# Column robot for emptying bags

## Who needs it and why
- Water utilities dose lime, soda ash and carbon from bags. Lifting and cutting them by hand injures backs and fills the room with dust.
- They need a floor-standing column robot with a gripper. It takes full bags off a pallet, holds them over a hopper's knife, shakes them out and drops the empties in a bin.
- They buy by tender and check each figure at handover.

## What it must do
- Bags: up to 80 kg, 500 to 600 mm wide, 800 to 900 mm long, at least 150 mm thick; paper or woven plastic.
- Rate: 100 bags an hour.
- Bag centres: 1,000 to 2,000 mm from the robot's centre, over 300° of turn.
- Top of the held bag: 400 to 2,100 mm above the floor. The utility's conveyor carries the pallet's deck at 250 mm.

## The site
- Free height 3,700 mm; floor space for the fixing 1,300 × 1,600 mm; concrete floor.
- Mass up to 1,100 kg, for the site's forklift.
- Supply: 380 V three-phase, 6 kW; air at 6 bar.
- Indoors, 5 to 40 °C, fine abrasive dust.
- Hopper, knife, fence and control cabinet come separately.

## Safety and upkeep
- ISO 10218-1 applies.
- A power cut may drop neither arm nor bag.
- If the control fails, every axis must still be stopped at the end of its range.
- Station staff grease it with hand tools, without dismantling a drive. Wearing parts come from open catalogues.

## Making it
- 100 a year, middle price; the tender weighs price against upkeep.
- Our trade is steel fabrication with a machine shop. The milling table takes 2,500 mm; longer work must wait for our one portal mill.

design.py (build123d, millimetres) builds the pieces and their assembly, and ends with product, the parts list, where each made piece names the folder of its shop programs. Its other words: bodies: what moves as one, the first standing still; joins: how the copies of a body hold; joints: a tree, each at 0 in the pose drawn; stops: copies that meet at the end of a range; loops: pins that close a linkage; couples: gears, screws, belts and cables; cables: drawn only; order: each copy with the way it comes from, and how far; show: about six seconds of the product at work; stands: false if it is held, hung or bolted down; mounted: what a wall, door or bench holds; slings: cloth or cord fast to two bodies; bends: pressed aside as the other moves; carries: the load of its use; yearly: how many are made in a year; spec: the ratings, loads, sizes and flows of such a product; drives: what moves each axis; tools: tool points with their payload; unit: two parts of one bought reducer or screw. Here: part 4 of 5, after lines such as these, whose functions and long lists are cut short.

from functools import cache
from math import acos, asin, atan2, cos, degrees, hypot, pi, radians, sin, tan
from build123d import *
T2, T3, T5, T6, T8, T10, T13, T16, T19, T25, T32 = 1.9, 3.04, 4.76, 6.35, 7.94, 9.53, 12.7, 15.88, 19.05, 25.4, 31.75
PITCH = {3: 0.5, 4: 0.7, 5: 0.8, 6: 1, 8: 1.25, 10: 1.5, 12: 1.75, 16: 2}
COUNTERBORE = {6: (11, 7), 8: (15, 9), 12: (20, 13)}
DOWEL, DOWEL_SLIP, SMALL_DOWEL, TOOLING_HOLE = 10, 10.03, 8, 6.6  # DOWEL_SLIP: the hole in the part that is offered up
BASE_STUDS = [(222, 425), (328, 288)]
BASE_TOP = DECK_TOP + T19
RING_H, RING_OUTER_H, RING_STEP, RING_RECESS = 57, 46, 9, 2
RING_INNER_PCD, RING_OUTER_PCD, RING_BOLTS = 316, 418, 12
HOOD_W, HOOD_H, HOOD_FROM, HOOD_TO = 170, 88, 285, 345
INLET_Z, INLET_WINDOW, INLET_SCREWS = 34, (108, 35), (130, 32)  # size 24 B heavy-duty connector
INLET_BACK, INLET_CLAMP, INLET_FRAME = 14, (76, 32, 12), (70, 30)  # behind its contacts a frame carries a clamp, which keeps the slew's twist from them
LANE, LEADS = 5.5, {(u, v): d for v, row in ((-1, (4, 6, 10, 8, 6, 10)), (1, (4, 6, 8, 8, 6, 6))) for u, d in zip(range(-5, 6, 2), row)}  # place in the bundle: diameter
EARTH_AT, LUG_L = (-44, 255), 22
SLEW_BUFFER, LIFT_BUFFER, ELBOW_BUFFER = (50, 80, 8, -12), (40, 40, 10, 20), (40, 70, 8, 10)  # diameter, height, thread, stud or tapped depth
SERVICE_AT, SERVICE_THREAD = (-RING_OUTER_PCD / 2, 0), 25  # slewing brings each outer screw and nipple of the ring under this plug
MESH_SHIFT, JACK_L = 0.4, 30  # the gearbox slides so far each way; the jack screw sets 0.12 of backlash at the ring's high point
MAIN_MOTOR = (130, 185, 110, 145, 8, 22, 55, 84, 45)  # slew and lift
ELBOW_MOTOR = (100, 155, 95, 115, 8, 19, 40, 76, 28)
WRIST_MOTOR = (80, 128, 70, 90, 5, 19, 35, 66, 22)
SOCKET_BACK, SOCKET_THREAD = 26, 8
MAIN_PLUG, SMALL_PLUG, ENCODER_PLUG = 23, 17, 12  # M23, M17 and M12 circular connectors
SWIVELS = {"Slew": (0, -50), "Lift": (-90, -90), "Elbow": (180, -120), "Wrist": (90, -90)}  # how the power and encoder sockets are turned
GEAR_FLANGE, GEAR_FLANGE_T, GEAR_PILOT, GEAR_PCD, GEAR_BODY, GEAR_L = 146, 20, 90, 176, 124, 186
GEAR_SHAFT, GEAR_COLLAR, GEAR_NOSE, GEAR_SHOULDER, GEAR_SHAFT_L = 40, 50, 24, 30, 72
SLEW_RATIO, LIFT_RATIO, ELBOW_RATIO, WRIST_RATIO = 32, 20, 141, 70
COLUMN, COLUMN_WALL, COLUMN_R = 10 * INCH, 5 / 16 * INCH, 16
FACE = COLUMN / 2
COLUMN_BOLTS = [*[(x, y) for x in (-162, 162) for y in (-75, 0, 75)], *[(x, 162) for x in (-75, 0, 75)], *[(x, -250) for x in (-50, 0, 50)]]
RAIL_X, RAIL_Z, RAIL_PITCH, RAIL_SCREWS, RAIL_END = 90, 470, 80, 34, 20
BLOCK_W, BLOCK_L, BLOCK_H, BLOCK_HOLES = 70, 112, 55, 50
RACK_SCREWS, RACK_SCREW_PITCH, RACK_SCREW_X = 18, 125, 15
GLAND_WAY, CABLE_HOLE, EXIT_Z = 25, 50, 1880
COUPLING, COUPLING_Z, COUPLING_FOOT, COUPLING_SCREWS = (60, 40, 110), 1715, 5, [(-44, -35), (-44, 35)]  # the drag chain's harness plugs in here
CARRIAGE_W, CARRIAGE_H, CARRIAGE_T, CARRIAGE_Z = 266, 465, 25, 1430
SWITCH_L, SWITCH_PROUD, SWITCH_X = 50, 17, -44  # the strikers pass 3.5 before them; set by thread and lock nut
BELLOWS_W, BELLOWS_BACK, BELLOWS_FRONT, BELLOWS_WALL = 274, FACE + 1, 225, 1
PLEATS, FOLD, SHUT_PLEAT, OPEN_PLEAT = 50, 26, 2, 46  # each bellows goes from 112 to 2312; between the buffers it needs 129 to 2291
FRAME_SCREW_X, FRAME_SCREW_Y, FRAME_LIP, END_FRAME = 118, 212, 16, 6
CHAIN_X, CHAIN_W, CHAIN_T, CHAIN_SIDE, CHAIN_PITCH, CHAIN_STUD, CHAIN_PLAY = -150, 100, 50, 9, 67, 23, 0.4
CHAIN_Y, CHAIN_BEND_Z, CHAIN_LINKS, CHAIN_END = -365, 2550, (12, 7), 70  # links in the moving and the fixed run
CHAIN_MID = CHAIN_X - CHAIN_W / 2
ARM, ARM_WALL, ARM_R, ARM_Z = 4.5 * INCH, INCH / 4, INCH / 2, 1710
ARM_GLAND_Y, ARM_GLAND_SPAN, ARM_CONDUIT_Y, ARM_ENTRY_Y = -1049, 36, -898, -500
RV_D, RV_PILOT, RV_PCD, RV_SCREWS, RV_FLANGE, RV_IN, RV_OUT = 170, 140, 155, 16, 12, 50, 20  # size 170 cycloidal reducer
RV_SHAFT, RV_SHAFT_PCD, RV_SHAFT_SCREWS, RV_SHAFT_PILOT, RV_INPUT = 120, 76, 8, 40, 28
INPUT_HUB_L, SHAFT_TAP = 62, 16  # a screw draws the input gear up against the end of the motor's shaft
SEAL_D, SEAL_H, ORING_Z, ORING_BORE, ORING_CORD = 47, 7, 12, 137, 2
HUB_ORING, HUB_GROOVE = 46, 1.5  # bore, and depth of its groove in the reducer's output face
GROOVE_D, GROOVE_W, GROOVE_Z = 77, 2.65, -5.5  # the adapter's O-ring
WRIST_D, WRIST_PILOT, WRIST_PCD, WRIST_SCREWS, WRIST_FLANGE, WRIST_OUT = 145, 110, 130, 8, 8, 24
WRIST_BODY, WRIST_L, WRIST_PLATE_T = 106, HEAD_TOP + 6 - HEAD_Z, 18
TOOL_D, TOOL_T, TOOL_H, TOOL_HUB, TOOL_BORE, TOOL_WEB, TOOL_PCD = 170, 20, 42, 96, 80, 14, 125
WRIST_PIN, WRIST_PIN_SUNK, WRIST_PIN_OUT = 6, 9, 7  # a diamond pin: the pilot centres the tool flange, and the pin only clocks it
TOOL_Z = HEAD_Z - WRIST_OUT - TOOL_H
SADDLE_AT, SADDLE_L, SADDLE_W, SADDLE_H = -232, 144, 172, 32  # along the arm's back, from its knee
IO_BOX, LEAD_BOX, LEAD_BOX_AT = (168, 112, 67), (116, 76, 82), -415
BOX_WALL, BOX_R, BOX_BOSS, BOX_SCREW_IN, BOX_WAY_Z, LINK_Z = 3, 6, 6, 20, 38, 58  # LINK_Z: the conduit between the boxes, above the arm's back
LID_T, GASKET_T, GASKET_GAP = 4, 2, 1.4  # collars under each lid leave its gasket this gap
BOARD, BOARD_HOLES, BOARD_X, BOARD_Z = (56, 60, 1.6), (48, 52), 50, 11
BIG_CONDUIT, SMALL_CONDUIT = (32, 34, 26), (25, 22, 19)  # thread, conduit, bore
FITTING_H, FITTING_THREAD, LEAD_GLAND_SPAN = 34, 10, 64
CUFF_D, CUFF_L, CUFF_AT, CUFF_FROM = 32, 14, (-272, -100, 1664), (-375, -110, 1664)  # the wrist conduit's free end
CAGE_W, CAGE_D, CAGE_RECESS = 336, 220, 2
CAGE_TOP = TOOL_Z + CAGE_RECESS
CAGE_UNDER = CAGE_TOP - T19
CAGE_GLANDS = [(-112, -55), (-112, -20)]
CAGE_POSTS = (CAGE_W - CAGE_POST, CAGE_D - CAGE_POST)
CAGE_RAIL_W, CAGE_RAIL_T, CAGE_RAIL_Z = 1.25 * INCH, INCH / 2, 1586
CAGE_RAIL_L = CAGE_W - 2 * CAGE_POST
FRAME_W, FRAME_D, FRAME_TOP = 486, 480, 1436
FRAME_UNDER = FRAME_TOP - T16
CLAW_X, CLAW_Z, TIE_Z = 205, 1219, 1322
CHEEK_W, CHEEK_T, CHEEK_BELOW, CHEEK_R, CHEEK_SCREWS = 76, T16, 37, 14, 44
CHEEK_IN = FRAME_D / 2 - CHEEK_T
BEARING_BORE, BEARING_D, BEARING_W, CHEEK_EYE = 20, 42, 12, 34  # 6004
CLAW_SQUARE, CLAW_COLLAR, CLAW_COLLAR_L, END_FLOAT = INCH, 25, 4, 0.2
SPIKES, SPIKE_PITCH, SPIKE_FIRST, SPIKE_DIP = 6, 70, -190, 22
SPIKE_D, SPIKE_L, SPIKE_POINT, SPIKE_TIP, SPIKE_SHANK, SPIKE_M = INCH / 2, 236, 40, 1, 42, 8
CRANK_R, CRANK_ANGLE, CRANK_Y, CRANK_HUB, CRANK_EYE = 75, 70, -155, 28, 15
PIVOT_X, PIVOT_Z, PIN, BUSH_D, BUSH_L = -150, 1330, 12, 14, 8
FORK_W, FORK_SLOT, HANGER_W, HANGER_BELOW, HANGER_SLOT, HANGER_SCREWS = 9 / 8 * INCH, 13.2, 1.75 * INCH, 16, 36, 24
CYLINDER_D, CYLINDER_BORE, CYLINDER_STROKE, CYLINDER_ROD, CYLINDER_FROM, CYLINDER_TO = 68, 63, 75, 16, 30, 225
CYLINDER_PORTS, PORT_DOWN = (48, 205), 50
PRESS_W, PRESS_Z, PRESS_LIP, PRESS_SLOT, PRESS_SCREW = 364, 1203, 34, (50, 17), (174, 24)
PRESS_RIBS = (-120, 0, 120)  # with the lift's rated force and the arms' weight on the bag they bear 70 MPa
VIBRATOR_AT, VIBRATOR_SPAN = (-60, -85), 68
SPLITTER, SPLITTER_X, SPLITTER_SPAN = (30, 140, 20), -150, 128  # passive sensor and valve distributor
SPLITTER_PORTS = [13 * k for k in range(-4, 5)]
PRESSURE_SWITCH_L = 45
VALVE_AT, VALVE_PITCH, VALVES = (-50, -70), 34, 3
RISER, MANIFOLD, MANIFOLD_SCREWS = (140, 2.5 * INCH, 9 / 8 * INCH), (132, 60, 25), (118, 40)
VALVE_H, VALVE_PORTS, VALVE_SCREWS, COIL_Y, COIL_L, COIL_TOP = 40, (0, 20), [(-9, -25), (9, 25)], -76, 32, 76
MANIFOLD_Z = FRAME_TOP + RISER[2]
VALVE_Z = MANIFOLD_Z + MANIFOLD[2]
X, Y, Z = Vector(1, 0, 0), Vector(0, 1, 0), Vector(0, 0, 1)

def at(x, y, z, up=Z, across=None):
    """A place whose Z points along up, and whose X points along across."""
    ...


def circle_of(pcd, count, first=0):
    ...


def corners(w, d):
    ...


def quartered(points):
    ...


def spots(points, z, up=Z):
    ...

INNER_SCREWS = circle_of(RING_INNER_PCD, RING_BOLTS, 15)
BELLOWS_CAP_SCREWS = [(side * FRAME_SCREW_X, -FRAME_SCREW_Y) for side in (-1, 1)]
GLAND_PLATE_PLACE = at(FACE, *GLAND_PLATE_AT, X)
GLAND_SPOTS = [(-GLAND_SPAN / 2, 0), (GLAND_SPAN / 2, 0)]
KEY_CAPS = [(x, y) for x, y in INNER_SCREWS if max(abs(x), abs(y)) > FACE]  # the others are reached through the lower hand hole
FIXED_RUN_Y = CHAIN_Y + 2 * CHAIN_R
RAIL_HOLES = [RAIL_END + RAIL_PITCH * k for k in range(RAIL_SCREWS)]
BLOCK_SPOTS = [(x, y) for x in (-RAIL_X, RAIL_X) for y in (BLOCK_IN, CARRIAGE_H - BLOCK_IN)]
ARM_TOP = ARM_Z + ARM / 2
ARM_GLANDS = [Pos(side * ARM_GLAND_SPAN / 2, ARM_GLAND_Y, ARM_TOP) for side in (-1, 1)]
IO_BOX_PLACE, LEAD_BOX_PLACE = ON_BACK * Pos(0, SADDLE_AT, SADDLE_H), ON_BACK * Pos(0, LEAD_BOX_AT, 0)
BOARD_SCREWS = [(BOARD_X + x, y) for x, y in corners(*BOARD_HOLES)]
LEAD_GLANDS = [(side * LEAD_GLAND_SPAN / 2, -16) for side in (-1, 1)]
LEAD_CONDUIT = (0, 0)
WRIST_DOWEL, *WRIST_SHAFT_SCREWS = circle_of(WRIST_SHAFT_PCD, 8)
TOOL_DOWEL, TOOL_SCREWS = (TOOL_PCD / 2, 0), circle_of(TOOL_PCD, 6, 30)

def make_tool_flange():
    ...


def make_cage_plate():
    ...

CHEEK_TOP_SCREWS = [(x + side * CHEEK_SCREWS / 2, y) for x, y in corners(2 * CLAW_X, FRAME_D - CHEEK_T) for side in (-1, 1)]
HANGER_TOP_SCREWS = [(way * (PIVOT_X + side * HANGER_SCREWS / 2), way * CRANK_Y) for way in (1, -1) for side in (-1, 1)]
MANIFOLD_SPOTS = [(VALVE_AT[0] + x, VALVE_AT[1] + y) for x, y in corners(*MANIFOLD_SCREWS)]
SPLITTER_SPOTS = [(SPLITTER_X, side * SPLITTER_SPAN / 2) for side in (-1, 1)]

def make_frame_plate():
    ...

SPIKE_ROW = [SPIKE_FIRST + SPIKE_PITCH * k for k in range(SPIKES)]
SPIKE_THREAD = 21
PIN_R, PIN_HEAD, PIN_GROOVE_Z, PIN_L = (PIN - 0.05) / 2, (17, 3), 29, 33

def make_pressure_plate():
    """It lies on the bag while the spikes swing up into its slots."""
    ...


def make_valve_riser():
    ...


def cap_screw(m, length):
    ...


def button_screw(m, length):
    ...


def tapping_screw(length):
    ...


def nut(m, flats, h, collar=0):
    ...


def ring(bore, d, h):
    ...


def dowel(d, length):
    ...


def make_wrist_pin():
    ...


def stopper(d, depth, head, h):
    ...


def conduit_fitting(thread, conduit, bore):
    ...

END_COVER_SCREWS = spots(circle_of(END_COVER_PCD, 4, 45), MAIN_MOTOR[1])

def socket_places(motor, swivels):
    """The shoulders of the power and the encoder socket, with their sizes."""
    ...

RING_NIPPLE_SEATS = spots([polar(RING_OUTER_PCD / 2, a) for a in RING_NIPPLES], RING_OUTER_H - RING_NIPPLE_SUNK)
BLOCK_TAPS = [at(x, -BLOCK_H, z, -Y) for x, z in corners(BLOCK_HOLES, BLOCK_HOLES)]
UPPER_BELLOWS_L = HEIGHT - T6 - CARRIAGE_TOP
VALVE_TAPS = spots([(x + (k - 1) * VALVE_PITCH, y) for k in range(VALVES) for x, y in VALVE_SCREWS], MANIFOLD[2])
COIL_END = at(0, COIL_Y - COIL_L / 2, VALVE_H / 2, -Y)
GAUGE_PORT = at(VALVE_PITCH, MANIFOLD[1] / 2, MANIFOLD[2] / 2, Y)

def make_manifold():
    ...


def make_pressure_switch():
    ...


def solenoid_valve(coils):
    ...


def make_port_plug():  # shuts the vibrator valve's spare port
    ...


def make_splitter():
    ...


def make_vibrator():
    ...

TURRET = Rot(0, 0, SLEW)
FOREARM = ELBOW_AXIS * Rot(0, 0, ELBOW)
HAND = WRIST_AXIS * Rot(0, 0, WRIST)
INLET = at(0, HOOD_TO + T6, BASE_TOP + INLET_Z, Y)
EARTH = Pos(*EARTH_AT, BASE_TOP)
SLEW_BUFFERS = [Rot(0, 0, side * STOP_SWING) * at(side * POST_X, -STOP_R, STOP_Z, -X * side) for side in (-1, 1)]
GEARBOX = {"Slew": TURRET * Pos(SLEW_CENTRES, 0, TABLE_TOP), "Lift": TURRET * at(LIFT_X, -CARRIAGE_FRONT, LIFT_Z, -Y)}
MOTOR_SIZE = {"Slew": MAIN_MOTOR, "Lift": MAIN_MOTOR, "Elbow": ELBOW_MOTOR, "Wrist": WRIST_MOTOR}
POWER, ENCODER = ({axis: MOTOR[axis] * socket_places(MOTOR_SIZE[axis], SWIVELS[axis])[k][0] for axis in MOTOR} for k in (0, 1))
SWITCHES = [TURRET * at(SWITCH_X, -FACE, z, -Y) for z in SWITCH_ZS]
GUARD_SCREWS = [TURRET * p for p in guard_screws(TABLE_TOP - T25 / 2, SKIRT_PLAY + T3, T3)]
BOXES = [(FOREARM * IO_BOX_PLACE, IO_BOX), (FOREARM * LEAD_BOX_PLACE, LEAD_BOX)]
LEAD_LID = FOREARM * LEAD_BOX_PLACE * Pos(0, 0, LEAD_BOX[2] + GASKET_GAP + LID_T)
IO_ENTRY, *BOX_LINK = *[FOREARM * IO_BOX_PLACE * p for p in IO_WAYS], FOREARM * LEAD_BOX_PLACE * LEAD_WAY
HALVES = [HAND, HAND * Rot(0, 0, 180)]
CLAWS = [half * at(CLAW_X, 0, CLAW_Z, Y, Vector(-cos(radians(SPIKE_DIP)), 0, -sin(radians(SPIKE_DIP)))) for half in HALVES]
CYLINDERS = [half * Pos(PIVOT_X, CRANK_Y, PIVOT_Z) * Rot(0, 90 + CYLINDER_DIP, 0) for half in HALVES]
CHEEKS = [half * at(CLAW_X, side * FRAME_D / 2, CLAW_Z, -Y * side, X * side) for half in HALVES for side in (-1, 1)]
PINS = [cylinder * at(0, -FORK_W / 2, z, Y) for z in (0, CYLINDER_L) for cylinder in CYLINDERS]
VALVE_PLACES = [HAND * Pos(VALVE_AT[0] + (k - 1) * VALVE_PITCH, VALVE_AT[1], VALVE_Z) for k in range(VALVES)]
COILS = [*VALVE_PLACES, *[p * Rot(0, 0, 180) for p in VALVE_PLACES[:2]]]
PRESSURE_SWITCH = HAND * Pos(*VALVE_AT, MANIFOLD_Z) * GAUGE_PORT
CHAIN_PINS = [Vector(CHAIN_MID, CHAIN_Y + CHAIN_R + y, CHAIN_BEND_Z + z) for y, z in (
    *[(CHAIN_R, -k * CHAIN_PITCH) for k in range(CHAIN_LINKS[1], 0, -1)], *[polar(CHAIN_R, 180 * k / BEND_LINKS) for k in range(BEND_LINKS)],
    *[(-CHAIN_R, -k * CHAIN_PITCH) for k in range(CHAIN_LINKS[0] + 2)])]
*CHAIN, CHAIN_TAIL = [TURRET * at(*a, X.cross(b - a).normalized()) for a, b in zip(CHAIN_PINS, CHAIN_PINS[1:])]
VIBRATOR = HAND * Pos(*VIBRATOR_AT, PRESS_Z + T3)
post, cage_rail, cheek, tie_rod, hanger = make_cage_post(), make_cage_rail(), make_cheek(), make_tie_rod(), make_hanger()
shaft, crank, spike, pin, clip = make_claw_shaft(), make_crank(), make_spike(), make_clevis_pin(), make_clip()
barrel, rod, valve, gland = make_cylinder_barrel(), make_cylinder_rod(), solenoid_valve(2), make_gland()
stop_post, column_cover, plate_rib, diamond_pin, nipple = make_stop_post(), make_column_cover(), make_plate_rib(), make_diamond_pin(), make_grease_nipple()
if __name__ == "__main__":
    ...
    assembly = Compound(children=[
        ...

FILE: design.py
        *[FOREARM * IO_BOX_PLACE * p * tapping_screw(9.5) for p in spots(BOARD_SCREWS, BOARD_Z + BOARD[2])],  # Board screw
        *[p * Pos(0, 0, -BOX_WALL - 6) * nut(BIG_CONDUIT[0], 38, 6) for p in (IO_ENTRY, *BOX_LINK)],  # Fitting nut
        LEAD_LID * Pos(*LEAD_CONDUIT) * conduit_fitting(*SMALL_CONDUIT),  # Small fitting-1
        LEAD_LID * Pos(*LEAD_CONDUIT, -LID_T - 5) * nut(SMALL_CONDUIT[0], 30, 5),  # Small fitting nut-1
        *[LEAD_LID * p * gland for p in spots(LEAD_GLANDS, 0)],  # Gland
        *[LEAD_LID * p * nut(16, 19, 4) for p in spots(LEAD_GLANDS, -LID_T - 4)],  # Gland nut

        HAND * Pos(0, 0, TOOL_Z) * make_tool_flange(),  # Tool flange-1
        HAND * Pos(*WRIST_DOWEL, TOOL_Z + TOOL_H - WRIST_PIN_SUNK) * make_wrist_pin(),  # Wrist pin-1
        *[HAND * p * cap_screw(6, 25) for p in spots(WRIST_SHAFT_SCREWS, TOOL_Z + TOOL_H - TOOL_WEB, -Z)],  # Flange screw
        HAND * Pos(0, 0, CAGE_UNDER) * make_cage_plate(),  # Cage plate-1
        HAND * Pos(*TOOL_DOWEL, TOOL_Z - 12) * dowel(DOWEL, 30),  # Tool dowel-1
        *[HAND * p * cap_screw(10, 35) for p in spots(TOOL_SCREWS, CAGE_UNDER, -Z)],  # Tool screw
        *[HAND * p * gland for p in spots(CAGE_GLANDS, CAGE_TOP)],  # Gland
        *[HAND * p * post for p in spots(corners(*CAGE_POSTS), FRAME_TOP)],  # Cage post
        *[HAND * at(-CAGE_RAIL_L / 2, side * CAGE_POSTS[1] / 2, CAGE_RAIL_Z, X) * cage_rail for side in (-1, 1)],  # Cage rail
        *[HAND * at(side * CAGE_W / 2, end * CAGE_POSTS[1] / 2 + y, CAGE_RAIL_Z, X * side) * cap_screw(5, 45) for side in (-1, 1) for end in (-1, 1) for y in (-10, 10)],  # Cage rail screw
        *[HAND * p * cap_screw(8, 25) for p in spots(corners(*CAGE_POSTS), CAGE_TOP - COUNTERBORE[8][1])],  # Cage screw
        HAND * Pos(0, 0, FRAME_UNDER) * make_frame_plate(),  # Frame plate-1
        *[HAND * p * cap_screw(8, 30) for p in spots(corners(*CAGE_POSTS), FRAME_UNDER, -Z)],  # Post screw
        *[p * cheek for p in CHEEKS],  # Cheek
        *[HAND * p * cap_screw(8, 30) for p in spots(CHEEK_TOP_SCREWS, FRAME_TOP)],  # Cheek screw
        *[half * at(CLAW_X, -CHEEK_IN, TIE_Z, Y) * tie_rod for half in HALVES],  # Tie rod
        *[p * at(0, TIE_Z - CLAW_Z, 0, -Z) * cap_screw(8, 30) for p in CHEEKS],  # Tie screw
        *[p * Pos(0, 0, CHEEK_T - BEARING_W) * ring(27.1, BEARING_D, BEARING_W) for p in CHEEKS],  # Bearing outer ring
        *[p * Pos(0, 0, CHEEK_T - BEARING_W) * ring(BEARING_BORE, 27, BEARING_W) for p in CHEEKS],  # Bearing inner ring
        *[p * Rot(180, 0, 0) * stopper(CHEEK_EYE, 1.5, CHEEK_EYE + 2, 1) for p in CHEEKS],  # Dust cap
        *[p * shaft for p in CLAWS],  # Claw shaft
        *[p * Pos(0, 0, CRANK_Y - T10 / 2) * crank for p in CLAWS],  # Crank
        *[p * Pos(0, 0, (FORK_W - BUSH_L) / 2) * ring(PIN, BUSH_D, BUSH_L) for p in PINS],  # Bush
        *[p * at(CLAW_SQUARE / 2, 0, z, X) * spike for p in CLAWS for z in SPIKE_ROW],  # Spike
        *[p * at(-CLAW_SQUARE / 2, 0, z, -X) * nut(SPIKE_M, 13, 6.8, 2.4) for p in CLAWS for z in SPIKE_ROW],  # Spike nut
        *[half * Pos(PIVOT_X, CRANK_Y, PIVOT_Z) * hanger for half in HALVES],  # Hanger
        *[HAND * p * cap_screw(8, 30) for p in spots(HANGER_TOP_SCREWS, FRAME_TOP)],  # Hanger screw
        *[p * barrel for p in CYLINDERS],  # Cylinder barrel
        *[p * rod for p in CYLINDERS],  # Cylinder rod
        *[p * pin for p in PINS],  # Clevis pin
        *[p * Pos(0, 0, PIN_GROOVE_Z + 0.1) * clip for p in PINS],  # E-clip
        HAND * at(0, 0, PRESS_Z, X) * make_pressure_plate(),  # Pressure plate-1
        *[HAND * at(x - T5 / 2, 0, PRESS_Z + T3, X) * plate_rib for x in PRESS_RIBS],  # Plate rib
        *[HAND * at(end * PRESS_SCREW[0], side * (CHEEK_IN - T3), PRESS_Z + PRESS_SCREW[1], -Y * side) * cap_screw(6, 12) for side in (-1, 1) for end in (-1, 1)],  # Pressure plate screw
        VIBRATOR * make_vibrator(),  # Vibrator-1
        *[VIBRATOR * at(side * VIBRATOR_SPAN / 2, 0, -T3, -Z) * button_screw(6, 12) for side in (-1, 1)],  # Vibrator screw
        HAND * Pos(*VALVE_AT, FRAME_TOP) * make_valve_riser(),  # Valve riser-1
        HAND * Pos(*VALVE_AT, MANIFOLD_Z) * make_manifold(),  # Manifold-1
        PRESSURE_SWITCH * make_pressure_switch(),  # Pressure switch-1
        *[p * valve for p in VALVE_PLACES[:2]],  # Solenoid valve
        VALVE_PLACES[-1] * solenoid_valve(1),  # Vibrator valve-1
        *[p * COIL_END * ring(8, 22, 7) for p in COILS],  # Coil cap
        VALVE_PLACES[-1] * Pos(0, VALVE_PORTS[1], VALVE_H + 10) * make_port_plug(),  # Blanking stopper-1
        *[place * p * cap_screw(4, 50) for place in VALVE_PLACES for p in spots(VALVE_SCREWS, VALVE_H)],  # Valve screw
        *[HAND * p * cap_screw(5, 65) for p in spots(MANIFOLD_SPOTS, VALVE_Z)],  # Manifold screw
        HAND * Pos(SPLITTER_X, 0, FRAME_TOP) * make_splitter(),  # Distributor-1
        *[HAND * p * cap_screw(4, 30) for p in spots(SPLITTER_SPOTS, FRAME_TOP + SPLITTER[2])],  # Distributor screw
        HAND * Plane(CUFF_AT, Z, Vector(CUFF_FROM) - Vector(CUFF_AT)).location * ring(SMALL_CONDUIT[1], CUFF_D, CUFF_L),  # Conduit cuff-1
    ])


# ================================================================ pieces
STEEL, ALUMINIUM, STAINLESS = "mild steel S235", "aluminium 6061-T6", "stainless steel 304"
YELLOW, WHITE, BLACK, BRIGHT = "#f7b500 paint", "#f2f2ee paint", "#141518 paint", "aluminium"


def made(material, finish, *names):
    return {name: {"folder": name.lower().replace(" ", "_"), "material": material, "finish": finish} for name in names}


def standard(size, *names, finish="blackened steel"):
    return {name: {"bought": size, "finish": finish} for name in names}


def unit(name, material, finish, grams, *threads):
    return {"bought": name, "material": material, "finish": finish, "grams": grams, "threads": sum(threads, [])}


def threaded(places, d, length, pitch=None, male=False):
    return [{"male": male, "d": d, "pitch": pitch or PITCH[d], "from": p.position, "to": (p * Pos(0, 0, -length)).position} for p in places]


def servo(axis, rating, grams):
    name = f"AC servo motor {rating} with 24 V brake and absolute encoder, {axis.lower()} axis"
    power, encoder = (threaded([p * Pos(0, 0, SOCKET_THREAD)], d, SOCKET_THREAD, 1, True) for p, d in socket_places(MOTOR_SIZE[axis], SWIVELS[axis]))
    end_cover = threaded(END_COVER_SCREWS, 5, 11) if MOTOR_SIZE[axis] == MAIN_MOTOR else []
    return {f"{axis} motor": unit(name, "aluminium", BLACK, grams[0], power, end_cover), f"{axis} rotor": unit(name, "steel", "steel", grams[1]),
            f"{axis} brake": unit(name, "steel", "zinc steel", grams[2]), f"{axis} encoder": unit(name, "aluminium", BLACK, grams[3], encoder)}


def motor_taps(motor, z):
    return threaded(spots(circle_of(motor[3], 4, 45), z), motor[4], 16)


def planetary(axis, ratio, body, adapter):
    name = f"planetary gearbox size 140, {ratio}:1, 650 N m, with square mounting flange and taper roller output bearings for 14 kN"
    return {f"{axis} gearbox flange": unit(name, "steel", BLACK, 3700), f"{axis} gearbox body": unit(name, "steel", body, 4300),
            f"{axis} gearbox adapter": unit(name, "aluminium", adapter, 2000, motor_taps(MAIN_MOTOR, GEAR_L)),
            f"{axis} gearbox output": unit(name, "steel", "steel", 4200, threaded([at(0, 0, -GEAR_SHAFT_L, -Z)], 10, 26)), f"{axis} gearbox input": unit(name, "steel", "steel", 800)}


def buffer_piece(d, h, m, length, rating, grams):
    thread = threaded([Pos(0, 0, max(-length, 0))], m, abs(length), male=length > 0)
    return unit(f"elastomer crash buffer {d} x {h}, M{m}, {rating}", "TPE", "black rubber", grams, thread)


def plug_piece(name, d, grams):
    return unit(name, "zinc", "black plastic", grams, threaded([Pos(0, 0, SOCKET_THREAD + 1)], d, SOCKET_THREAD + 1, 1))


SLEWING_RING = "four-point slewing bearing 280 x 480 x 57, sealed, outer gear m4 z118"
GUIDE = "linear guide HGH35, rail 2680 with two ball blocks"
CYCLOIDAL = f"cycloidal reducer size 170, {ELBOW_RATIO}:1, with crossed roller bearing for 2430 N m of tilt"  # it bears 1490 at rest, 1950 when the lift accelerates
BELLOWS = f"way cover bellows {BELLOWS_W} x 97, {PLEATS} pleats, {2 * END_FRAME + PLEATS * SHUT_PLEAT} to {2 * END_FRAME + PLEATS * OPEN_PLEAT} long, with end frames"
WRIST_REDUCER = f"planetary reducer size 110 with flange output, {WRIST_RATIO}:1"
CYLINDER = f"air cylinder {CYLINDER_BORE} x {CYLINDER_STROKE}, 10 bar, with rod clevis, flow controls and reed switch"

PIECES = {
    **made(STEEL, YELLOW, "Deck", "Foot", "Leg", "Gusset", "Long web", "Cross web"),
    **made(STEEL, WHITE, "Base plate", "Dust floor", "Pedestal", "Ring seat", "Drum", "Inlet hood", "Inlet plate", "Stop post", "Turntable", "Slew dog", "Skirt", "Nose guard", "Nose floor"),
    **made(STEEL, WHITE, "Column foot", "Column", "Column cap", "Rail pad", "Rack pad", "Stop block", "Cabinet bracket", "Bracket rib", "Gland plate", "Column cover"),
    **made(STEEL, BLACK, "Fixed chain bracket", "Moving chain bracket", "Carriage plate", "Carriage cover"),
    **made(STEEL, YELLOW, "Arm flange", "Arm tube", "Keel", "Keel floor", "Doubler", "Elbow housing", "Stop horn", "Horn post", "Arm cover", "Pointer"),
    **made(STEEL, YELLOW, "Elbow hub", "Heel top", "Heel wrap", "Heel floor", "Hatch", "Beam side", "Beam back", "Beam belly", "Head wrap", "Head top", "Wrist plate", "Saddle"),
    **made(STEEL, YELLOW, "Bulkhead", "Hub rib", "Knee rib", "Belly rib", "Heel lug"),
    **made(STEEL, "blackened steel", "Striker", "Stop shoe", "Stop lug"),
    **made("steel C45", "blackened steel", "Pinion washer", "Tool flange"),
    **made("case-hardening steel 16MnCr5", "steel", "Slew pinion", "Lift pinion"),
    **made(ALUMINIUM, BRIGHT, "Motor adapter", "Cage plate", "Cage post", "Cage rail", "Frame plate", "Cheek", "Tie rod", "Hanger", "Valve riser"),
    **made(STAINLESS, "stainless steel", "Claw shaft", "Crank", "Pressure plate", "Plate rib"),
    **made("stainless steel 420", "stainless steel", "Spike"),
    **made("PA12", "black plastic", "IO box", "IO lid"),
    **made("PA12", "grey plastic", "Lead box", "Lead lid"),
    **made("foam", "black rubber", "IO gasket", "Lead gasket"),
    **made("FR4", "green plastic", "Valve board"),
    **servo("Slew", "400 V 2 kW 6.4 Nm", (5600, 2100, 1100, 400)),
    **servo("Lift", "400 V 2 kW 6.4 Nm", (5600, 2100, 1100, 400)),
    **servo("Elbow", "400 V 1 kW 3.2 Nm", (2900, 1100, 600, 200)),
    **servo("Wrist", "400 V 750 W 2.4 Nm", (1900, 700, 400, 150)),
    **planetary("Slew", SLEW_RATIO, "steel", "#12142e paint"),
    **planetary("Lift", LIFT_RATIO, "blackened steel", BLACK),
    "Slewing ring gear": unit(SLEWING_RING, "steel", "steel", 21000, threaded(RING_NIPPLE_SEATS, 8, 12)),
    "Slewing inner ring": unit(SLEWING_RING, "steel", "steel", 17000, threaded(spots(INNER_SCREWS, RING_H), 12, 26)),
    "Rail": unit(GUIDE, "steel", "steel", 16900),
    "Guide block": unit(GUIDE, "steel", "steel", 1450, threaded(BLOCK_TAPS, 8, 12)),
    "Rack": unit("gear rack m3, 29 x 29, hardened and ground", "steel", "steel", 12900),
    "Elbow reducer case": unit(CYCLOIDAL, "steel", "blackened steel", 2400),
    "Elbow reducer output": unit(CYCLOIDAL, "steel", "blackened steel", 6100, threaded(spots(circle_of(RV_SHAFT_PCD, RV_SHAFT_SCREWS), -RV_OUT, -Z), 10, 20)),
    "Elbow reducer input": unit(CYCLOIDAL, "steel", "steel", 270),
    "Wrist reducer case": unit(WRIST_REDUCER, "steel", "blackened steel", 3600, motor_taps(WRIST_MOTOR, WRIST_L)),
    "Wrist reducer output": unit(WRIST_REDUCER, "steel", "steel", 2000, threaded(spots(WRIST_SHAFT_SCREWS, -WRIST_OUT, -Z), 6, 14)),
    "Wrist reducer input": unit(WRIST_REDUCER, "steel", "steel", 300),
    "Main plug": plug_piece("keyed power plug M23, 630 V 30 A", MAIN_PLUG, 110),
    "Small plug": plug_piece("keyed power plug M17, 630 V 14 A", SMALL_PLUG, 60),
    "Encoder plug": plug_piece("keyed signal plug M12, 8 poles", ENCODER_PLUG, 25),
    "Parallel key": unit("parallel key DIN 6885 A 12 x 8 x 36", "steel", "steel", 25),
    "Diamond pin": unit("diamond locating pin 10 x 40 with collar", "steel", "steel", 20),
    "Wrist pin": unit("diamond locating pin 6 x 16, shank p6", "steel", "steel", 3),
    "Clevis pin": unit(f"clevis pin {PIN} f8 x {PIN_L} with head and groove for an E-clip", "stainless steel", "stainless steel", 34),
    "Service cap": unit("blanking screw M25 x 1.5", "PA6", "white plastic", 7, threaded([Pos()], SERVICE_THREAD, 10, 1.5, True)),
    "Key hole cap": unit("push-in cap for a 13 hole", "LDPE", "white plastic", 1),
    "Dust cap": unit("push-in cap for a 34 hole", "LDPE", "white plastic", 2),
    "Conduit cuff": unit("end sleeve for 22 mm conduit", "TPE", "grey plastic", 6),
    "Felt lubricator": unit("felt lubricator 30 x 29 on a hollow M8 stud", "felt", "grey fabric", 30, threaded([Pos()], 8, 10, male=True)),
    "Slew buffer": buffer_piece(*SLEW_BUFFER, "1200 J over 42 mm", 200),
    "Elbow buffer": buffer_piece(*ELBOW_BUFFER, "450 J over 38 mm", 115),
    "Lift buffer": buffer_piece(*LIFT_BUFFER, "300 J over 15 mm", 80),
    "Proximity sensor": unit("inductive proximity sensor M12, 24 V, range 8 mm", "brass", "chrome", 30, threaded([Pos()], 12, SWITCH_L, 1, True)),
    "Lock nut": unit("lock nut M12 x 1", "brass", "chrome", 4, threaded([Pos(0, 0, 4)], 12, 4, 1)),
    "Earth lug": unit("crimp ring terminal M6, 6 mm2", "copper", "zinc steel", 3),
    "Inlet connector": unit("modular heavy-duty connector 24 B with strain-relief frame and clamp, 500 V 16 A, with earth, signal and air modules", "aluminium", "grey paint", 450),
    "Harness connector": unit("modular connector pair with latch, foot and cord grips, 500 V 16 A, with earth, signal and air modules", "PA6", "grey plastic", 420),
    "Lower bellows": unit(f"{BELLOWS}, lower", "fabric", "black fabric", 2400),
    "Upper bellows": unit(f"{BELLOWS}, upper", "fabric", "black fabric", 2400, threaded(spots(BELLOWS_CAP_SCREWS, UPPER_BELLOWS_L), 5, END_FRAME)),
    **{name: unit("drag chain 36 x 82, R150, 26 links, end brackets with strain-relief combs", "PA6", "black plastic", 90) for name in ("Fixed chain end", "Chain link", "Moving chain end")},
    "Column grommet": unit("grommet for a 50 hole in 8 mm", "rubber EPDM", "black rubber", 8),
    "Arm grommet": unit("grommet for a 50 hole in 6 mm", "rubber EPDM", "black rubber", 7),
    "Conduit fitting": unit("conduit fitting M32 for 34 mm conduit", "PA6", "black plastic", 28, threaded([Pos()], BIG_CONDUIT[0], FITTING_THREAD, 1.5, True)),
    "Small fitting": unit("conduit fitting M25 for 22 mm conduit", "PA6", "black plastic", 16, threaded([Pos()], SMALL_CONDUIT[0], FITTING_THREAD, 1.5, True)),
    "Fitting nut": unit("lock nut M32 x 1.5", "PA6", "black plastic", 4, threaded([Pos(0, 0, 6)], BIG_CONDUIT[0], 6, 1.5)),
    "Small fitting nut": unit("lock nut M25 x 1.5", "PA6", "black plastic", 2, threaded([Pos(0, 0, 5)], SMALL_CONDUIT[0], 5, 1.5)),
    "Gland nut": unit("lock nut M16 x 1.5", "PA6", "black plastic", 1, threaded([Pos(0, 0, 4)], 16, 4, 1.5)),
    "Shaft seal": unit("radial shaft seal 28 x 47 x 7", "rubber NBR", "black rubber", 14),
    "Grease nipple": unit("grease nipple DIN 71412 M8", "steel", "zinc steel", 6, threaded([Pos()], 8, 6, male=True)),
    "Bush": unit("wrapped bronze bush 12 x 14 x 8", "phosphor bronze", "bronze", 3),
    "Cylinder barrel": unit(CYLINDER, "stainless steel", "stainless steel", 1400),
    "Cylinder rod": unit(CYLINDER, "steel", "chrome", 650),
    "Manifold": unit("air manifold, three stations, with silencer and push-in fitting", "aluminium", BLACK, 380, threaded(VALVE_TAPS, 4, 12), threaded([GAUGE_PORT], 10, 10, 1)),
    "Pressure switch": unit("pressure switch M10 x 1, 24 V, set to 5 bar", "brass", "zinc steel", 60, threaded([Pos()], 10, 8, 1, True)),
    "Solenoid valve": unit("5/3 double solenoid valve 24 V 3 W, 8 bar, centre exhausted, with two pilot check valves, bleed button and push-in fittings", "aluminium", "dark grey paint", 480,
                           threaded([Rot(0, 0, a) * COIL_END * Pos(0, 0, 8) for a in (0, 180)], 8, 8, 0.75, True)),
    "Vibrator valve": unit("5/2 solenoid valve 24 V 3 W, 8 bar, with push-in fittings", "aluminium", "dark grey paint", 310, threaded([COIL_END * Pos(0, 0, 8)], 8, 8, 0.75, True)),
    "Blanking stopper": unit("blanking stopper for a 6 mm push-in fitting", "PA6", "grey plastic", 1),
    "Coil cap": unit("knurled thumb cap M8 x 0.75", "aluminium", BRIGHT, 6, threaded([Pos(0, 0, 7)], 8, 7, 0.75)),
    "Vibrator": unit("air turbine vibrator GT-8", "aluminium", BRIGHT, 250, threaded(spots([(side * VIBRATOR_SPAN / 2, 0) for side in (-1, 1)], 12), 6, 12)),
    "Distributor": unit("passive distributor, eight M8 ports and a trunk socket, with plugs, 24 V", "PA6", "black plastic", 110),
    **standard("GLAND M16", "Gland", finish="black plastic"),
    **standard(f"ORING {ORING_BORE}x{ORING_CORD}", "O-ring", finish="black rubber"),
    **standard(f"ORING {GROOVE_D}x{ORING_CORD}", "Adapter O-ring", finish="black rubber"),
    **standard(f"ORING {HUB_ORING}x{ORING_CORD}", "Hub O-ring", finish="black rubber"),
    **standard("BEARING 6004", "Bearing outer ring", "Bearing inner ring", finish="steel"),
    **standard("DIN6799 9", "E-clip"),
    **standard("ROD M16x65", "Anchor stud", finish="zinc steel"),
    **standard("ISO7089 M16", "Anchor washer", finish="zinc steel"),
    **standard("ISO4032 M16", "Anchor nut", finish="zinc steel"),
    **standard("ROD M16x80", "Base stud"),
    **standard("ISO7089 M16", "Base washer"),
    **standard("ISO4032 M16", "Base nut"),
    **standard("ISO7040 M8", "Spike nut", finish="stainless steel"),
    **standard("ISO4035 M5", "Pointer nut"),
    **standard("ISO2338 10x40", "Column dowel", "Arm dowel", finish="steel"),
    **standard("ISO2338 10x30", "Tool dowel", finish="steel"),
    **standard("ISO2338 8x45", "Rack dowel", finish="steel"),
    **standard("ISO2338 8x24", "Datum pin", finish="steel"),
    **standard("ISO2338 6x16", "Hub dowel", finish="steel"),
    **standard("ISO4762 M16x45", "Column screw"),
    **standard("ISO4762 M12x50", "Ring gear screw"),
    **standard("ISO4762 M12x30", "Turntable screw", "Striker screw"),
    **standard("ISO7089 M8", "Bracket washer"),
    **standard("ISO4762 M10x60", "Hub screw"),
    **standard("ISO4762 M10x45", "Arm screw"),
    **standard("ISO4762 M10x35", "Tool screw", finish="stainless steel"),
    **standard("ISO4762 M10x40", "Gearbox screw"),
    **standard("ISO10642 M10x30", "Pinion screw"),
    **standard("ISO4762 M8x40", "Buffer screw", "Rack screw"),
    **standard("ISO4762 M8x30", "Rail screw", "Post screw", "Cheek screw", "Tie screw", "Hanger screw"),
    **standard("ISO4762 M8x25", "Motor screw", "Block screw", "Cage screw"),
    **standard("ISO4762 M8x16", "Bracket screw"),
    **standard(f"ISO4026 M8x{JACK_L}", "Jack screw"),
    **standard("ISO4026 M8x8", "Grease outlet screw"),
    **standard("ISO4762 M6x35", "Adapter screw"),
    **standard("ISO4762 M6x25", "Elbow reducer screw", "Wrist reducer screw", "Flange screw"),
    **standard("ISO4762 M6x14", "Chain bracket screw"),
    **standard("ISO4762 M6x12", "Guard screw"),
    **standard("ISO4762 M6x12", "Pressure plate screw", finish="stainless steel"),
    **standard("ISO4762 M6x10", "Earth screw", finish="zinc steel"),
    **standard("ISO7380 M6x12", "Chain screw", "Vibrator screw", finish="stainless steel"),
    **standard("ISO7380 M6x8", "Datum screw"),
    **standard("ISO4762 M5x65", "Manifold screw"),
    **standard("ISO4762 M5x45", "Cage rail screw"),
    **standard("ISO4762 M5x35", "Input gear screw"),
    **standard("ISO4762 M5x25", "Wrist motor screw"),
    **standard("ISO4762 M5x12", "Gland plate screw", "Connector screw"),
    **standard("ISO4762 M5x8", "End cover screw", finish="zinc steel"),
    **standard("ISO7380 M5x12", "Cap screw"),
    **standard("ISO7380 M5x10", "Cover screw", "Bellows screw", "Hand hole screw"),
    **standard("ISO7380 M5x8", "Pointer screw"),
    **standard("ISO7380 M4x8", "Hatch screw"),
    **standard("ISO4762 M4x50", "Valve screw"),
    **standard("ISO4762 M4x30", "Distributor screw"),
    **standard("ISO4762 M4x10", "Inlet screw"),
    **standard("ISO4762 M4x8", "Box screw"),
    **standard("TAPPING 2.9x13", "Lid screw", finish="zinc steel"),
    **standard("TAPPING 2.9x9.5", "Board screw", finish="zinc steel"),
}
PIECES["Elbow rotor"]["threads"] = threaded([at(0, 0, -ELBOW_MOTOR[6], -Z)], 5, SHAFT_TAP)
PIECES["Deck"]["threads"] = threaded(spots(quartered(BASE_STUDS), T16), 16, T16)
PIECES["Spike"]["threads"] = threaded([Pos(0, 0, SPIKE_THREAD - SPIKE_SHANK)], SPIKE_M, SPIKE_THREAD, male=True)


# ================================================================ cables
def run(body, place, *points):
    return [(body, (place * Pos(*p)).position) for p in points]


def leaving(body, place, *distances):
    """Points along a place's own Z."""
    return run(body, place, *[(0, 0, z) for z in distances])


def way(place, direction=Z):
    return (place * Pos(direction)).position - place.position


def lane(path, across, u, v):
    """A path that keeps its place (u, v) beside the others of its bundle."""
    headings = [(b - a).normalized() for (_, a), (_, b) in zip(path, path[1:])]
    aside, shifted = across * u + headings[0].cross(across) * v, []
    for (body, point), before, after in zip(path, [headings[0], *headings], [*headings, headings[-1]]):
        mitre = (before + after).normalized()
        shifted.append((body, point + aside - before * (aside.dot(mitre) / before.dot(mitre))))
        aside -= mitre * (2 * aside.dot(mitre))
    return shifted


def cable(d, path, finish="black rubber", radius=160):
    """Straight runs between the path's corners, which are rounded as widely as they allow."""
    legs = [b - a for (_, a), (_, b) in zip(path, path[1:])]
    halves = [0, *[tan(radians(a.get_angle(b)) / 2) for a, b in zip(legs, legs[1:])], 0]
    room = [0.98 * leg.length / max(a + b, 1e-6) for leg, a, b in zip(legs, halves, halves[1:])]
    through = [[*path[0], legs[0].normalized()]]
    for k, (body, corner) in enumerate(path[1:-1], 1):
        reach = min(radius, room[k - 1], room[k]) * halves[k]
        guided = reach < 1 or body.startswith("link")
        for leg, side in [(legs[k - 1] + legs[k], 0)] if guided else [(legs[k - 1], -1), (legs[k], 1)]:
            through.append([body, corner + leg.normalized() * (side * reach), leg.normalized()])
    return {"d": d, "finish": finish, "through": [*through, [*path[-1], legs[-1].normalized()]]}


def plugged(body, socket, d, straight=45):
    return leaving(body, socket, 2 * d + straight, 2 * d)


CONDUIT_LANE, RED, BLUE = 4.6, "#d8382c plastic", "#1c8fd6 plastic"
ACROSS = way(TURRET, X)
ARM_LOOP_Z = ARM_Z - 95


def from_inlet(u, v):
    """From the connector and its clamp, up through the slewing ring, with room to twist, into the column."""
    base = run("base", Pos(0, 0, BASE_TOP + INLET_Z), (0, HOOD_TO + T6 - INLET_BACK, 0), (0, 0, 0), (0, 0, 70))
    return lane(base, X, u * LANE, v * LANE) + run("column", TURRET, (u * LANE, v * LANE, 700))


def up_column(u, v):
    return from_inlet(u, v) + lane(run("column", TURRET, (0, FIXED_RUN_Y, 1200), (0, FIXED_RUN_Y, COUPLING_Z - COUPLING[2] / 2)), ACROSS, u * LANE, v * LANE)


def through_chain(u, v, *onward):
    column = run("column", TURRET, (0, FIXED_RUN_Y, COUPLING_Z + COUPLING[2] / 2), (0, FIXED_RUN_Y, EXIT_Z), (-FACE, FIXED_RUN_Y, EXIT_Z), (CHAIN_MID, FIXED_RUN_Y, EXIT_Z), CHAIN_PINS[0])
    chain = [(f"link {k}", (p * Pos(0, CHAIN_PITCH / 2, 0)).position) for k, p in enumerate(CHAIN, 1)]
    carriage = run("carriage", TURRET, CHAIN_PINS[len(CHAIN)], (CHAIN_MID, CHAIN_Y, ARM_LOOP_Z), *onward)
    return lane(column + chain + carriage, ACROSS, u * LANE, v * LANE)


def into_arm(u, v):
    return through_chain(u, v, (CHAIN_MID, ARM_ENTRY_Y, ARM_LOOP_Z), (CHAIN_MID, ARM_ENTRY_Y, ARM_Z), (-ARM / 2, ARM_ENTRY_Y, ARM_Z), (0, ARM_ENTRY_Y, ARM_Z), (0, ARM_ENTRY_Y - 150, ARM_Z))


# The elbow's conduit is 1210 long and lies in a loop beside the arm; wrapped round the motor at the end of the range it needs 1150.
ELBOW_CONDUIT = (leaving("carriage", TURRET * Pos(0, ARM_CONDUIT_Y, ARM_TOP), FITTING_H - 12, 150) + run("carriage", FOREARM, (110, 0, 1875))
                 + run("outer arm", FOREARM, (460, -610, 1770)) + leaving("outer arm", IO_ENTRY, 210, FITTING_H - 12))

BOX_CONDUIT = [point for fitting in BOX_LINK for point in leaving("outer arm", fitting, FITTING_H - 12)]
WRIST_CONDUIT = (leaving("outer arm", LEAD_LID * Pos(*LEAD_CONDUIT), FITTING_H - 12, 155) + run("outer arm", FOREARM, (-175, -880, 2050))
                 + run("gripper", HAND, (-420, 60, 1620), (-565, 55, 1555), (-490, -110, 1605), CUFF_FROM, CUFF_AT))
IO_BOX_AT, LEAD_BOX_IN = (box for box, _ in BOXES)


def over_elbow(u, v, s, t):
    inside = run("carriage", TURRET, (0, ARM_CONDUIT_Y + 100, ARM_Z), (0, ARM_CONDUIT_Y, ARM_Z), (0, ARM_CONDUIT_Y, ARM_TOP - FITTING_THREAD))
    return into_arm(u, v) + lane(inside + ELBOW_CONDUIT + leaving("outer arm", IO_ENTRY, -FITTING_THREAD - 1), ACROSS, s * CONDUIT_LANE, t * CONDUIT_LANE)


def between_boxes(s, t):
    x, z = s * CONDUIT_LANE, LINK_Z + t * CONDUIT_LANE
    return run("outer arm", IO_BOX_AT, (x, 30 - IO_BOX[1] / 2, z - SADDLE_H)) + run("outer arm", LEAD_BOX_IN, (x, LEAD_BOX[1] / 2 + 45, z))


def to_wrist_motor(s, gland):
    return (between_boxes(s, -1) + run("outer arm", LEAD_BOX_IN, (s * CONDUIT_LANE, LEAD_BOX[1] / 2 - 16, LINK_Z - CONDUIT_LANE), (*gland, 42))
            + run("outer arm", LEAD_LID, (*gland, 60)))


def over_wrist(s):
    inside = run("outer arm", LEAD_BOX_IN, (*LEAD_CONDUIT, LINK_Z + CONDUIT_LANE)) + run("outer arm", LEAD_LID, (*LEAD_CONDUIT, 2))
    return between_boxes(s, 1) + lane(inside + WRIST_CONDUIT, way(FOREARM, X), s * CONDUIT_LANE, 0)


def to_slew_motor(v, gland):
    return from_inlet(5, v) + leaving("column", TURRET * GLAND_PLATE_PLACE * Pos(*gland), -95, -COLUMN_WALL, 30, 64)


def to_sensor(v, sensor):
    return from_inlet(-5, v) + run("column", TURRET, (-5 * LANE, v * LANE, 760), (SWITCH_X, -55, 760)) + leaving("column", sensor, 55 - FACE, SWITCH_PROUD - SWITCH_L - 6)


def down_gland(k):
    return [(*CAGE_GLANDS[k], z) for z in (1675, CAGE_TOP + 25, CAGE_UNDER, 1565)]


def from_valve(k, port, x, y):
    """Up from a valve's working port, over to the window beside the block, and down through it."""
    top = VALVE_H + 45 - 6 * k
    return run("gripper", VALVE_PLACES[k], (0, VALVE_PORTS[port], VALVE_H + 1), (0, VALVE_PORTS[port], top)) + run("gripper", HAND, (x, y, VALVE_Z + top), (x, y, FRAME_UNDER - 36))


def to_port(k, port, side):
    z = CYLINDER_PORTS[port]
    return run(f"{SIDES[k]} barrel", CYLINDERS[k], (0, side * 54, z + 15), (PORT_DOWN + 24, side * 48, z), (PORT_DOWN + 24, 0, z), (PORT_DOWN, 0, z))


def from_distributor(port, rise):
    return leaving("gripper", HAND * Pos(SPLITTER_X, SPLITTER_PORTS[port], FRAME_TOP + SPLITTER[2] + 14), 0, rise)


SIDES = ("right", "left")
TERMINAL_Y, TERMINAL_Z = 24, BOARD_Z + BOARD[2]
# Supply: the cabinet (380 V three-phase, 6 kW; four servo drives, 24 V supply, two-channel stop relay) stands apart, and everything ends at the inlet connector.
# The stop relay takes the torque off all four drives and drops the four brake outputs; each drive guards its motor against overload.
#   slew drive, 400 V, 6 A rated, 18 A peak   -> 10 mm lead, 4 x 1.5 mm2 and a 24 V 0.9 A brake pair -> slew motor; 6 mm lead -> its encoder, 5 V 0.15 A
#   lift drive, 400 V, 6 A rated, 18 A peak   -> 10 mm lead likewise, by the drag chain -> lift motor and brake; 6 mm lead -> its encoder
#   elbow drive, 400 V, 3.2 A, 10 A peak      -> 8 mm lead, 4 x 0.75 mm2 and a 24 V 0.5 A brake pair -> elbow motor; 6 mm lead -> its encoder
#   wrist drive, 400 V, 2.4 A, 7 A peak       -> 8 mm lead likewise, by the elbow conduit and both boxes -> wrist motor and brake; 6 mm lead -> its encoder
#   24 V 1 A, five outputs, three inputs      -> 6 mm lead -> valve board -> 6 mm lead in the wrist conduit -> distributor -> five coils (0.13 A each), two reed switches, pressure switch
#   24 V 0.02 A, the lift drive's limit inputs -> two 4 mm leads -> proximity sensors
#   air, 6 bar, by regulator and dump valve   -> red 8 mm tube -> manifold; blue 6 mm tubes -> both ends of each cylinder, and the vibrator
#   earth                                     -> 6 mm2 green and yellow lead -> its own screw in the base plate; each motor's earth core -> its case -> the link that it is bolted to
# The relay also cuts the coils' 24 V and drops the cabinet's lockable dump valve, which vents the red tube. Without current each claw valve goes to its centre, and its
# check valves hold the claw where it is, open or shut; its bleed button lets the claw go limp. The pressure switch and the reed switches must be made before a bag is lifted.
# The lift is held to 3 m/s2, and to a push of 1500 N while it sets the plate on a bag.
CABLES = [
    cable(LEADS[5, -1], to_slew_motor(-1, GLAND_SPOTS[0]) + plugged("column", POWER["Slew"], MAIN_PLUG, 60)),
    cable(LEADS[5, 1], to_slew_motor(1, GLAND_SPOTS[1]) + plugged("column", ENCODER["Slew"], ENCODER_PLUG, 35)),
    *[cable(d, up_column(u, v)) for (u, v), d in LEADS.items() if abs(u) < 5],
    cable(10, through_chain(-1, -1, (CHAIN_MID, CHAIN_Y - 70, ARM_LOOP_Z)) + plugged("carriage", POWER["Lift"], MAIN_PLUG)),
    cable(6, through_chain(-3, -1, (CHAIN_MID, CHAIN_Y - 70, ARM_LOOP_Z)) + run("carriage", TURRET, (-110, -600, ARM_LOOP_Z)) + plugged("carriage", ENCODER["Lift"], ENCODER_PLUG, 70)),
    cable(8, into_arm(1, -1) + leaving("carriage", TURRET * ARM_GLANDS[0], -ARM / 2, -8, 25, 52) + plugged("carriage", POWER["Elbow"], SMALL_PLUG, 26)),
    cable(6, into_arm(3, -1) + leaving("carriage", TURRET * ARM_GLANDS[1], -ARM / 2, -8, 25, 50) + plugged("carriage", ENCODER["Elbow"], ENCODER_PLUG, 22)),
    cable(LEADS[-5, -1], to_sensor(-1, SWITCHES[0])),
    cable(LEADS[-5, 1], to_sensor(1, SWITCHES[1])),
    cable(5, run("base", INLET, (-44, 0, -INLET_BACK), (-44, 0, -35)) + run("base", EARTH, (0, 40, 3), (0, LUG_L, 3)), "#8fbf26 plastic"),
    cable(BIG_CONDUIT[1], ELBOW_CONDUIT, "black plastic", 600),
    cable(BIG_CONDUIT[1], BOX_CONDUIT, "black plastic"),
    cable(SMALL_CONDUIT[1], WRIST_CONDUIT, "black plastic", 300),
    cable(8, over_elbow(-1, 1, -1, -1) + to_wrist_motor(-1, LEAD_GLANDS[0]) + run("outer arm", LEAD_LID, (-80, -20, 60)) + plugged("outer arm", POWER["Wrist"], SMALL_PLUG, 36)),
    cable(6, over_elbow(-3, 1, 1, -1) + to_wrist_motor(1, LEAD_GLANDS[1]) + plugged("outer arm", ENCODER["Wrist"], ENCODER_PLUG, 36)),
    cable(6, over_elbow(3, 1, 1, 1) + run("outer arm", IO_BOX_AT, *[(x, TERMINAL_Y, BOX_WAY_Z + CONDUIT_LANE) for x in (CONDUIT_LANE, BOARD_X)], (BOARD_X, TERMINAL_Y, TERMINAL_Z)), "grey plastic"),
    cable(6, run("outer arm", IO_BOX_AT, (BOARD_X, -TERMINAL_Y, TERMINAL_Z), (BOARD_X, -TERMINAL_Y, BOX_WAY_Z)) + over_wrist(1)
          + run("gripper", HAND, (-225, -80, 1640), (-165, -35, 1675), *down_gland(1)) + from_distributor(3, 45)[::-1], radius=300),
    cable(8, over_elbow(1, 1, -1, 1) + over_wrist(-1)
          + run("gripper", HAND, (-215, -85, 1675), *down_gland(0), (-112, 65, 1525), (110, 65, 1490), (125, VALVE_AT[1], MANIFOLD_Z + MANIFOLD[2] / 2),
                (VALVE_AT[0] + MANIFOLD[0] / 2 + 12, VALVE_AT[1], MANIFOLD_Z + MANIFOLD[2] / 2)), RED),
    cable(6, from_valve(0, 0, 72, -70) + run("gripper", HAND, (-40, -200, 1385)) + to_port(0, 0, -1), BLUE),
    cable(6, from_valve(0, 1, 72, -50) + run("gripper", HAND, (-70, -195, 1375), (-100, -210, 1305)) + to_port(0, 1, -1)[1:], BLUE),
    cable(6, from_valve(1, 0, 63, -70) + to_port(1, 0, 1), BLUE),
    cable(6, from_valve(1, 1, 63, -50) + to_port(1, 1, 1), BLUE),
    cable(6, from_valve(2, 0, 54, -70) + leaving("gripper", VIBRATOR, 120, 62), BLUE),
    *[cable(4, run("gripper", VALVE_PLACES[k], (0, COIL_Y, COIL_TOP), (0, COIL_Y, COIL_TOP + 15 + 5 * k))
            + run("gripper", HAND, (-125 - 5 * k, -135, 1575 + 5 * k), (-122, -125, 1510 + 6 * k), (-118, -62 + 13 * k, 1500 + 6 * k)) + from_distributor(k, 30 + 6 * k)[::-1]) for k in range(VALVES)],
    *[cable(4, run("gripper", coil, (0, COIL_Y, COIL_TOP), (0, COIL_Y, COIL_TOP + 16 + 7 * k)) + from_distributor(4 + k, 111 + 7 * k)[::-1]) for k, coil in enumerate(COILS[VALVES:])],
    cable(4, leaving("gripper", PRESSURE_SWITCH, PRESSURE_SWITCH_L, 85) + run("gripper", HAND, (-110, 45, 1485)) + from_distributor(6, 25)[::-1]),
    *[cable(3, from_distributor(7 + k, 25) + run("gripper", HAND, (-80, 60 + 15 * k, 1495), (-80, 60 + 15 * k, 1385))
            + run(f"{SIDES[k]} barrel", CYLINDERS[k], (-CYLINDER_D / 2 - 3, 0, CYLINDER_TO - 125), (-CYLINDER_D / 2 - 3, 0, CYLINDER_TO - 75))) for k in (0, 1)],
]


# ================================================================ order of assembly
# Screws and studs in metal are set with medium thread locker, the grease fittings with thread sealant.
# Turntable, carriage plate and tool flange get their pins on the bench press, so that no bearing takes the force.
def each(piece, last, first=1):
    return [f"{piece}-{k}" for k in range(first, last + 1)]


def put(copies, direction=Z, travel=80):
    return {"put": [copies] if isinstance(copies, str) else copies, "from": direction, "travel": travel}


def led(copies, *moves):
    return {"put": [copies] if isinstance(copies, str) else copies, "path": moves}


def group(name, *steps):
    return {"group": name, "steps": list(steps)}


def copies_in(steps):
    return [name for step in steps for name in (copies_in(step["steps"]) if "group" in step else step["put"]) if name[0] != "@"]


def servo_parts(axis):
    return [f"{axis} {part}-1" for part in ("motor", "rotor", "brake", "encoder")]


def geared_drive(axis, k):
    """The pinion is keyed and shrunk on to its gearbox on the bench; then gearbox, motor and plugs go on."""
    out = way(GEARBOX[axis])
    return [group(f"{axis} gearbox", put([f"{axis} gearbox {part}-1" for part in ("flange", "body", "adapter", "output", "input")]), put(f"Parallel key-{k}", ACROSS, 20),
                  put(f"{axis} pinion-1", -out), put(f"Pinion washer-{k}", -out), put(f"Pinion screw-{k}", -out)),
            put(f"@{axis} gearbox", out, 120), put(each("Gearbox screw", 4 * k, 4 * k - 3), out, 50), put(servo_parts(axis), out), put(each("Motor screw", 4 * k, 4 * k - 3), out, 40),
            put(each("End cover screw", 4 * k, 4 * k - 3), out, 12), put(f"Main plug-{k}", way(POWER[axis]), 15), put(f"Encoder plug-{k}", way(ENCODER[axis]), 15)]


def claw_steps(k):
    """A claw with its bearings, and the cheeks and tie rod that carry it."""
    along, point = way(CLAWS[k - 1]), way(CLAWS[k - 1], X)
    ends = [(2 * k - 1, -along), (2 * k, along)]
    return [put(f"Claw shaft-{k}"), put(f"Crank-{k}", -along, 120), put(each("Spike", SPIKES * k, SPIKES * (k - 1) + 1), point), put(each("Spike nut", SPIKES * k, SPIKES * (k - 1) + 1), -point, 30),
            put(f"Bush-{k + 2}", -along, 15), *[put([f"Bearing inner ring-{n}", f"Bearing outer ring-{n}"], out, 30) for n, out in ends],
            put(f"Cheek-{2 * k - 1}", -along), put(f"Tie rod-{k}"), put(f"Tie screw-{2 * k - 1}", -along), put(f"Cheek-{2 * k}", along), put(f"Tie screw-{2 * k}", along),
            *[put(f"Dust cap-{n}", out, 10) for n, out in ends]]


def pinned(k):
    return [put(f"Clevis pin-{k}", way(PINS[k - 1], -Z), 38), put(f"E-clip-{k}", way(PINS[k - 1], -X), 18)]


FRONT, BEAM_OUT, HAND_X, HAND_Y = way(TURRET, -Y), way(FOREARM, -Y), way(HAND, X), way(HAND, Y)
BOX_UP, BOX_REAR = way(LEAD_LID), way(IO_ENTRY)
UNDER_BLOCKS = [f"Rail screw-{k}" for k, z in enumerate(2 * RAIL_HOLES, 1) if any(abs(RAIL_Z + z - CARRIAGE_Z - y) < BLOCK_L / 2 + 10 for _, y in BLOCK_SPOTS)]
BASE_STEPS = [
    put(each("Foot", 8)), put(each("Leg", 8)), put(each("Gusset", 8)), put(each("Cross web", 2), Z, 150), put(each("Long web", 2), Z, 150), put("Deck-1"),
    put(each("Anchor stud", 16)), put(each("Anchor washer", 16), Z, 55), put(each("Anchor nut", 16), Z, 55), put(each("Base stud", 8)),
    group("stop shoe", put("Stop shoe-1"), put("Stop lug-1", -Y)),
    group("base", put("Base plate-1"), put("Dust floor-1"), put("Pedestal-1"), put(each("Stop post", 2)), put("@stop shoe"), put("Ring seat-1"), put("Drum-1", Z, 120), put("Inlet hood-1", Y), put("Inlet plate-1", Y)),
    put("@base"), put(each("Base washer", 8)), put(each("Base nut", 8)), put("Inlet connector-1", Y), put(each("Inlet screw", 4), Y),
    *[step for k, p in enumerate(SLEW_BUFFERS, 1) for step in (led(f"Slew buffer-{k}", way(p, X) * -8, Z * 90), led(f"Buffer screw-{k}", way(p) * -41, Z * 90))],
    put("Earth lug-1"), put("Earth screw-1"), put(["Slewing ring gear-1", "Slewing inner ring-1"]), put(each("Ring gear screw", RING_BOLTS)), put(each("Grease nipple", 3))]
COLUMN_STEPS = [
    group("turntable", put("Turntable-1"), put("Slew dog-1", -Z), put(["Column dowel-1", "Diamond pin-1"])),
    put("@turntable", Z, 150), put(each("Turntable screw", RING_BOLTS)), put("Service cap-1"), put("Skirt-1", Z, 120),
    group("column", put("Column foot-1"), put("Column-1"), put("Rack pad-1", FRONT), put(each("Rail pad", 2), FRONT), put(each("Rail pad", 4, 3), FRONT), put(each("Stop block", 2), FRONT), put("Column cap-1"),
          put(each("Proximity sensor", 2), FRONT), put(each("Lock nut", 2), FRONT), put(["Rail-1", *each("Guide block", 2)], FRONT), put(["Rail-2", *each("Guide block", 4, 3)], FRONT),
          put([name for name in each("Rail screw", 2 * RAIL_SCREWS) if name not in UNDER_BLOCKS], FRONT), {**put(UNDER_BLOCKS, FRONT), "aside": {name: Z * 130 for name in each("Guide block", 4)}},
          put("Rack-1", FRONT), put(each("Rack screw", RACK_SCREWS), FRONT), put(each("Rack dowel", 3), FRONT), put("Lift buffer-1"), put("Lift buffer-2", -Z)),
    put("@column"), put(each("Column screw", len(COLUMN_BOLTS))), *[led(f"Key hole cap-{k}", Z * 30, way(TURRET, Vector(p))) for k, p in enumerate(KEY_CAPS, 1)],
    *geared_drive("Slew", 1), put("Jack screw-1", ACROSS),
    group("nose guard", put("Nose guard-1"), put("Nose floor-1", -Z)), put("@nose guard", ACROSS, 120), *[put(f"Guard screw-{k}", way(p), 30) for k, p in enumerate(GUARD_SCREWS, 1)],
    put("Harness connector-1", -FRONT, 260), put(each("Connector screw", 2), -FRONT, 260), put(each("Column cover", 2), -FRONT), put(each("Hand hole screw", 8), -FRONT), put("Datum screw-1", ACROSS),
    put("Gland plate-1", ACROSS, 30), put(each("Gland plate screw", 4), ACROSS, 30), put(each("Gland", 2), ACROSS, 30),
    group("cabinet bracket", put("Cabinet bracket-1"), put(each("Bracket rib", 2), ACROSS)), put("@cabinet bracket", ACROSS), put(each("Bracket washer", 4), ACROSS), put(each("Bracket screw", 4), ACROSS),
    put("Column grommet-1", -ACROSS, 30), put("Fixed chain bracket-1", -ACROSS), put(each("Chain bracket screw", 2), -ACROSS, 30)]
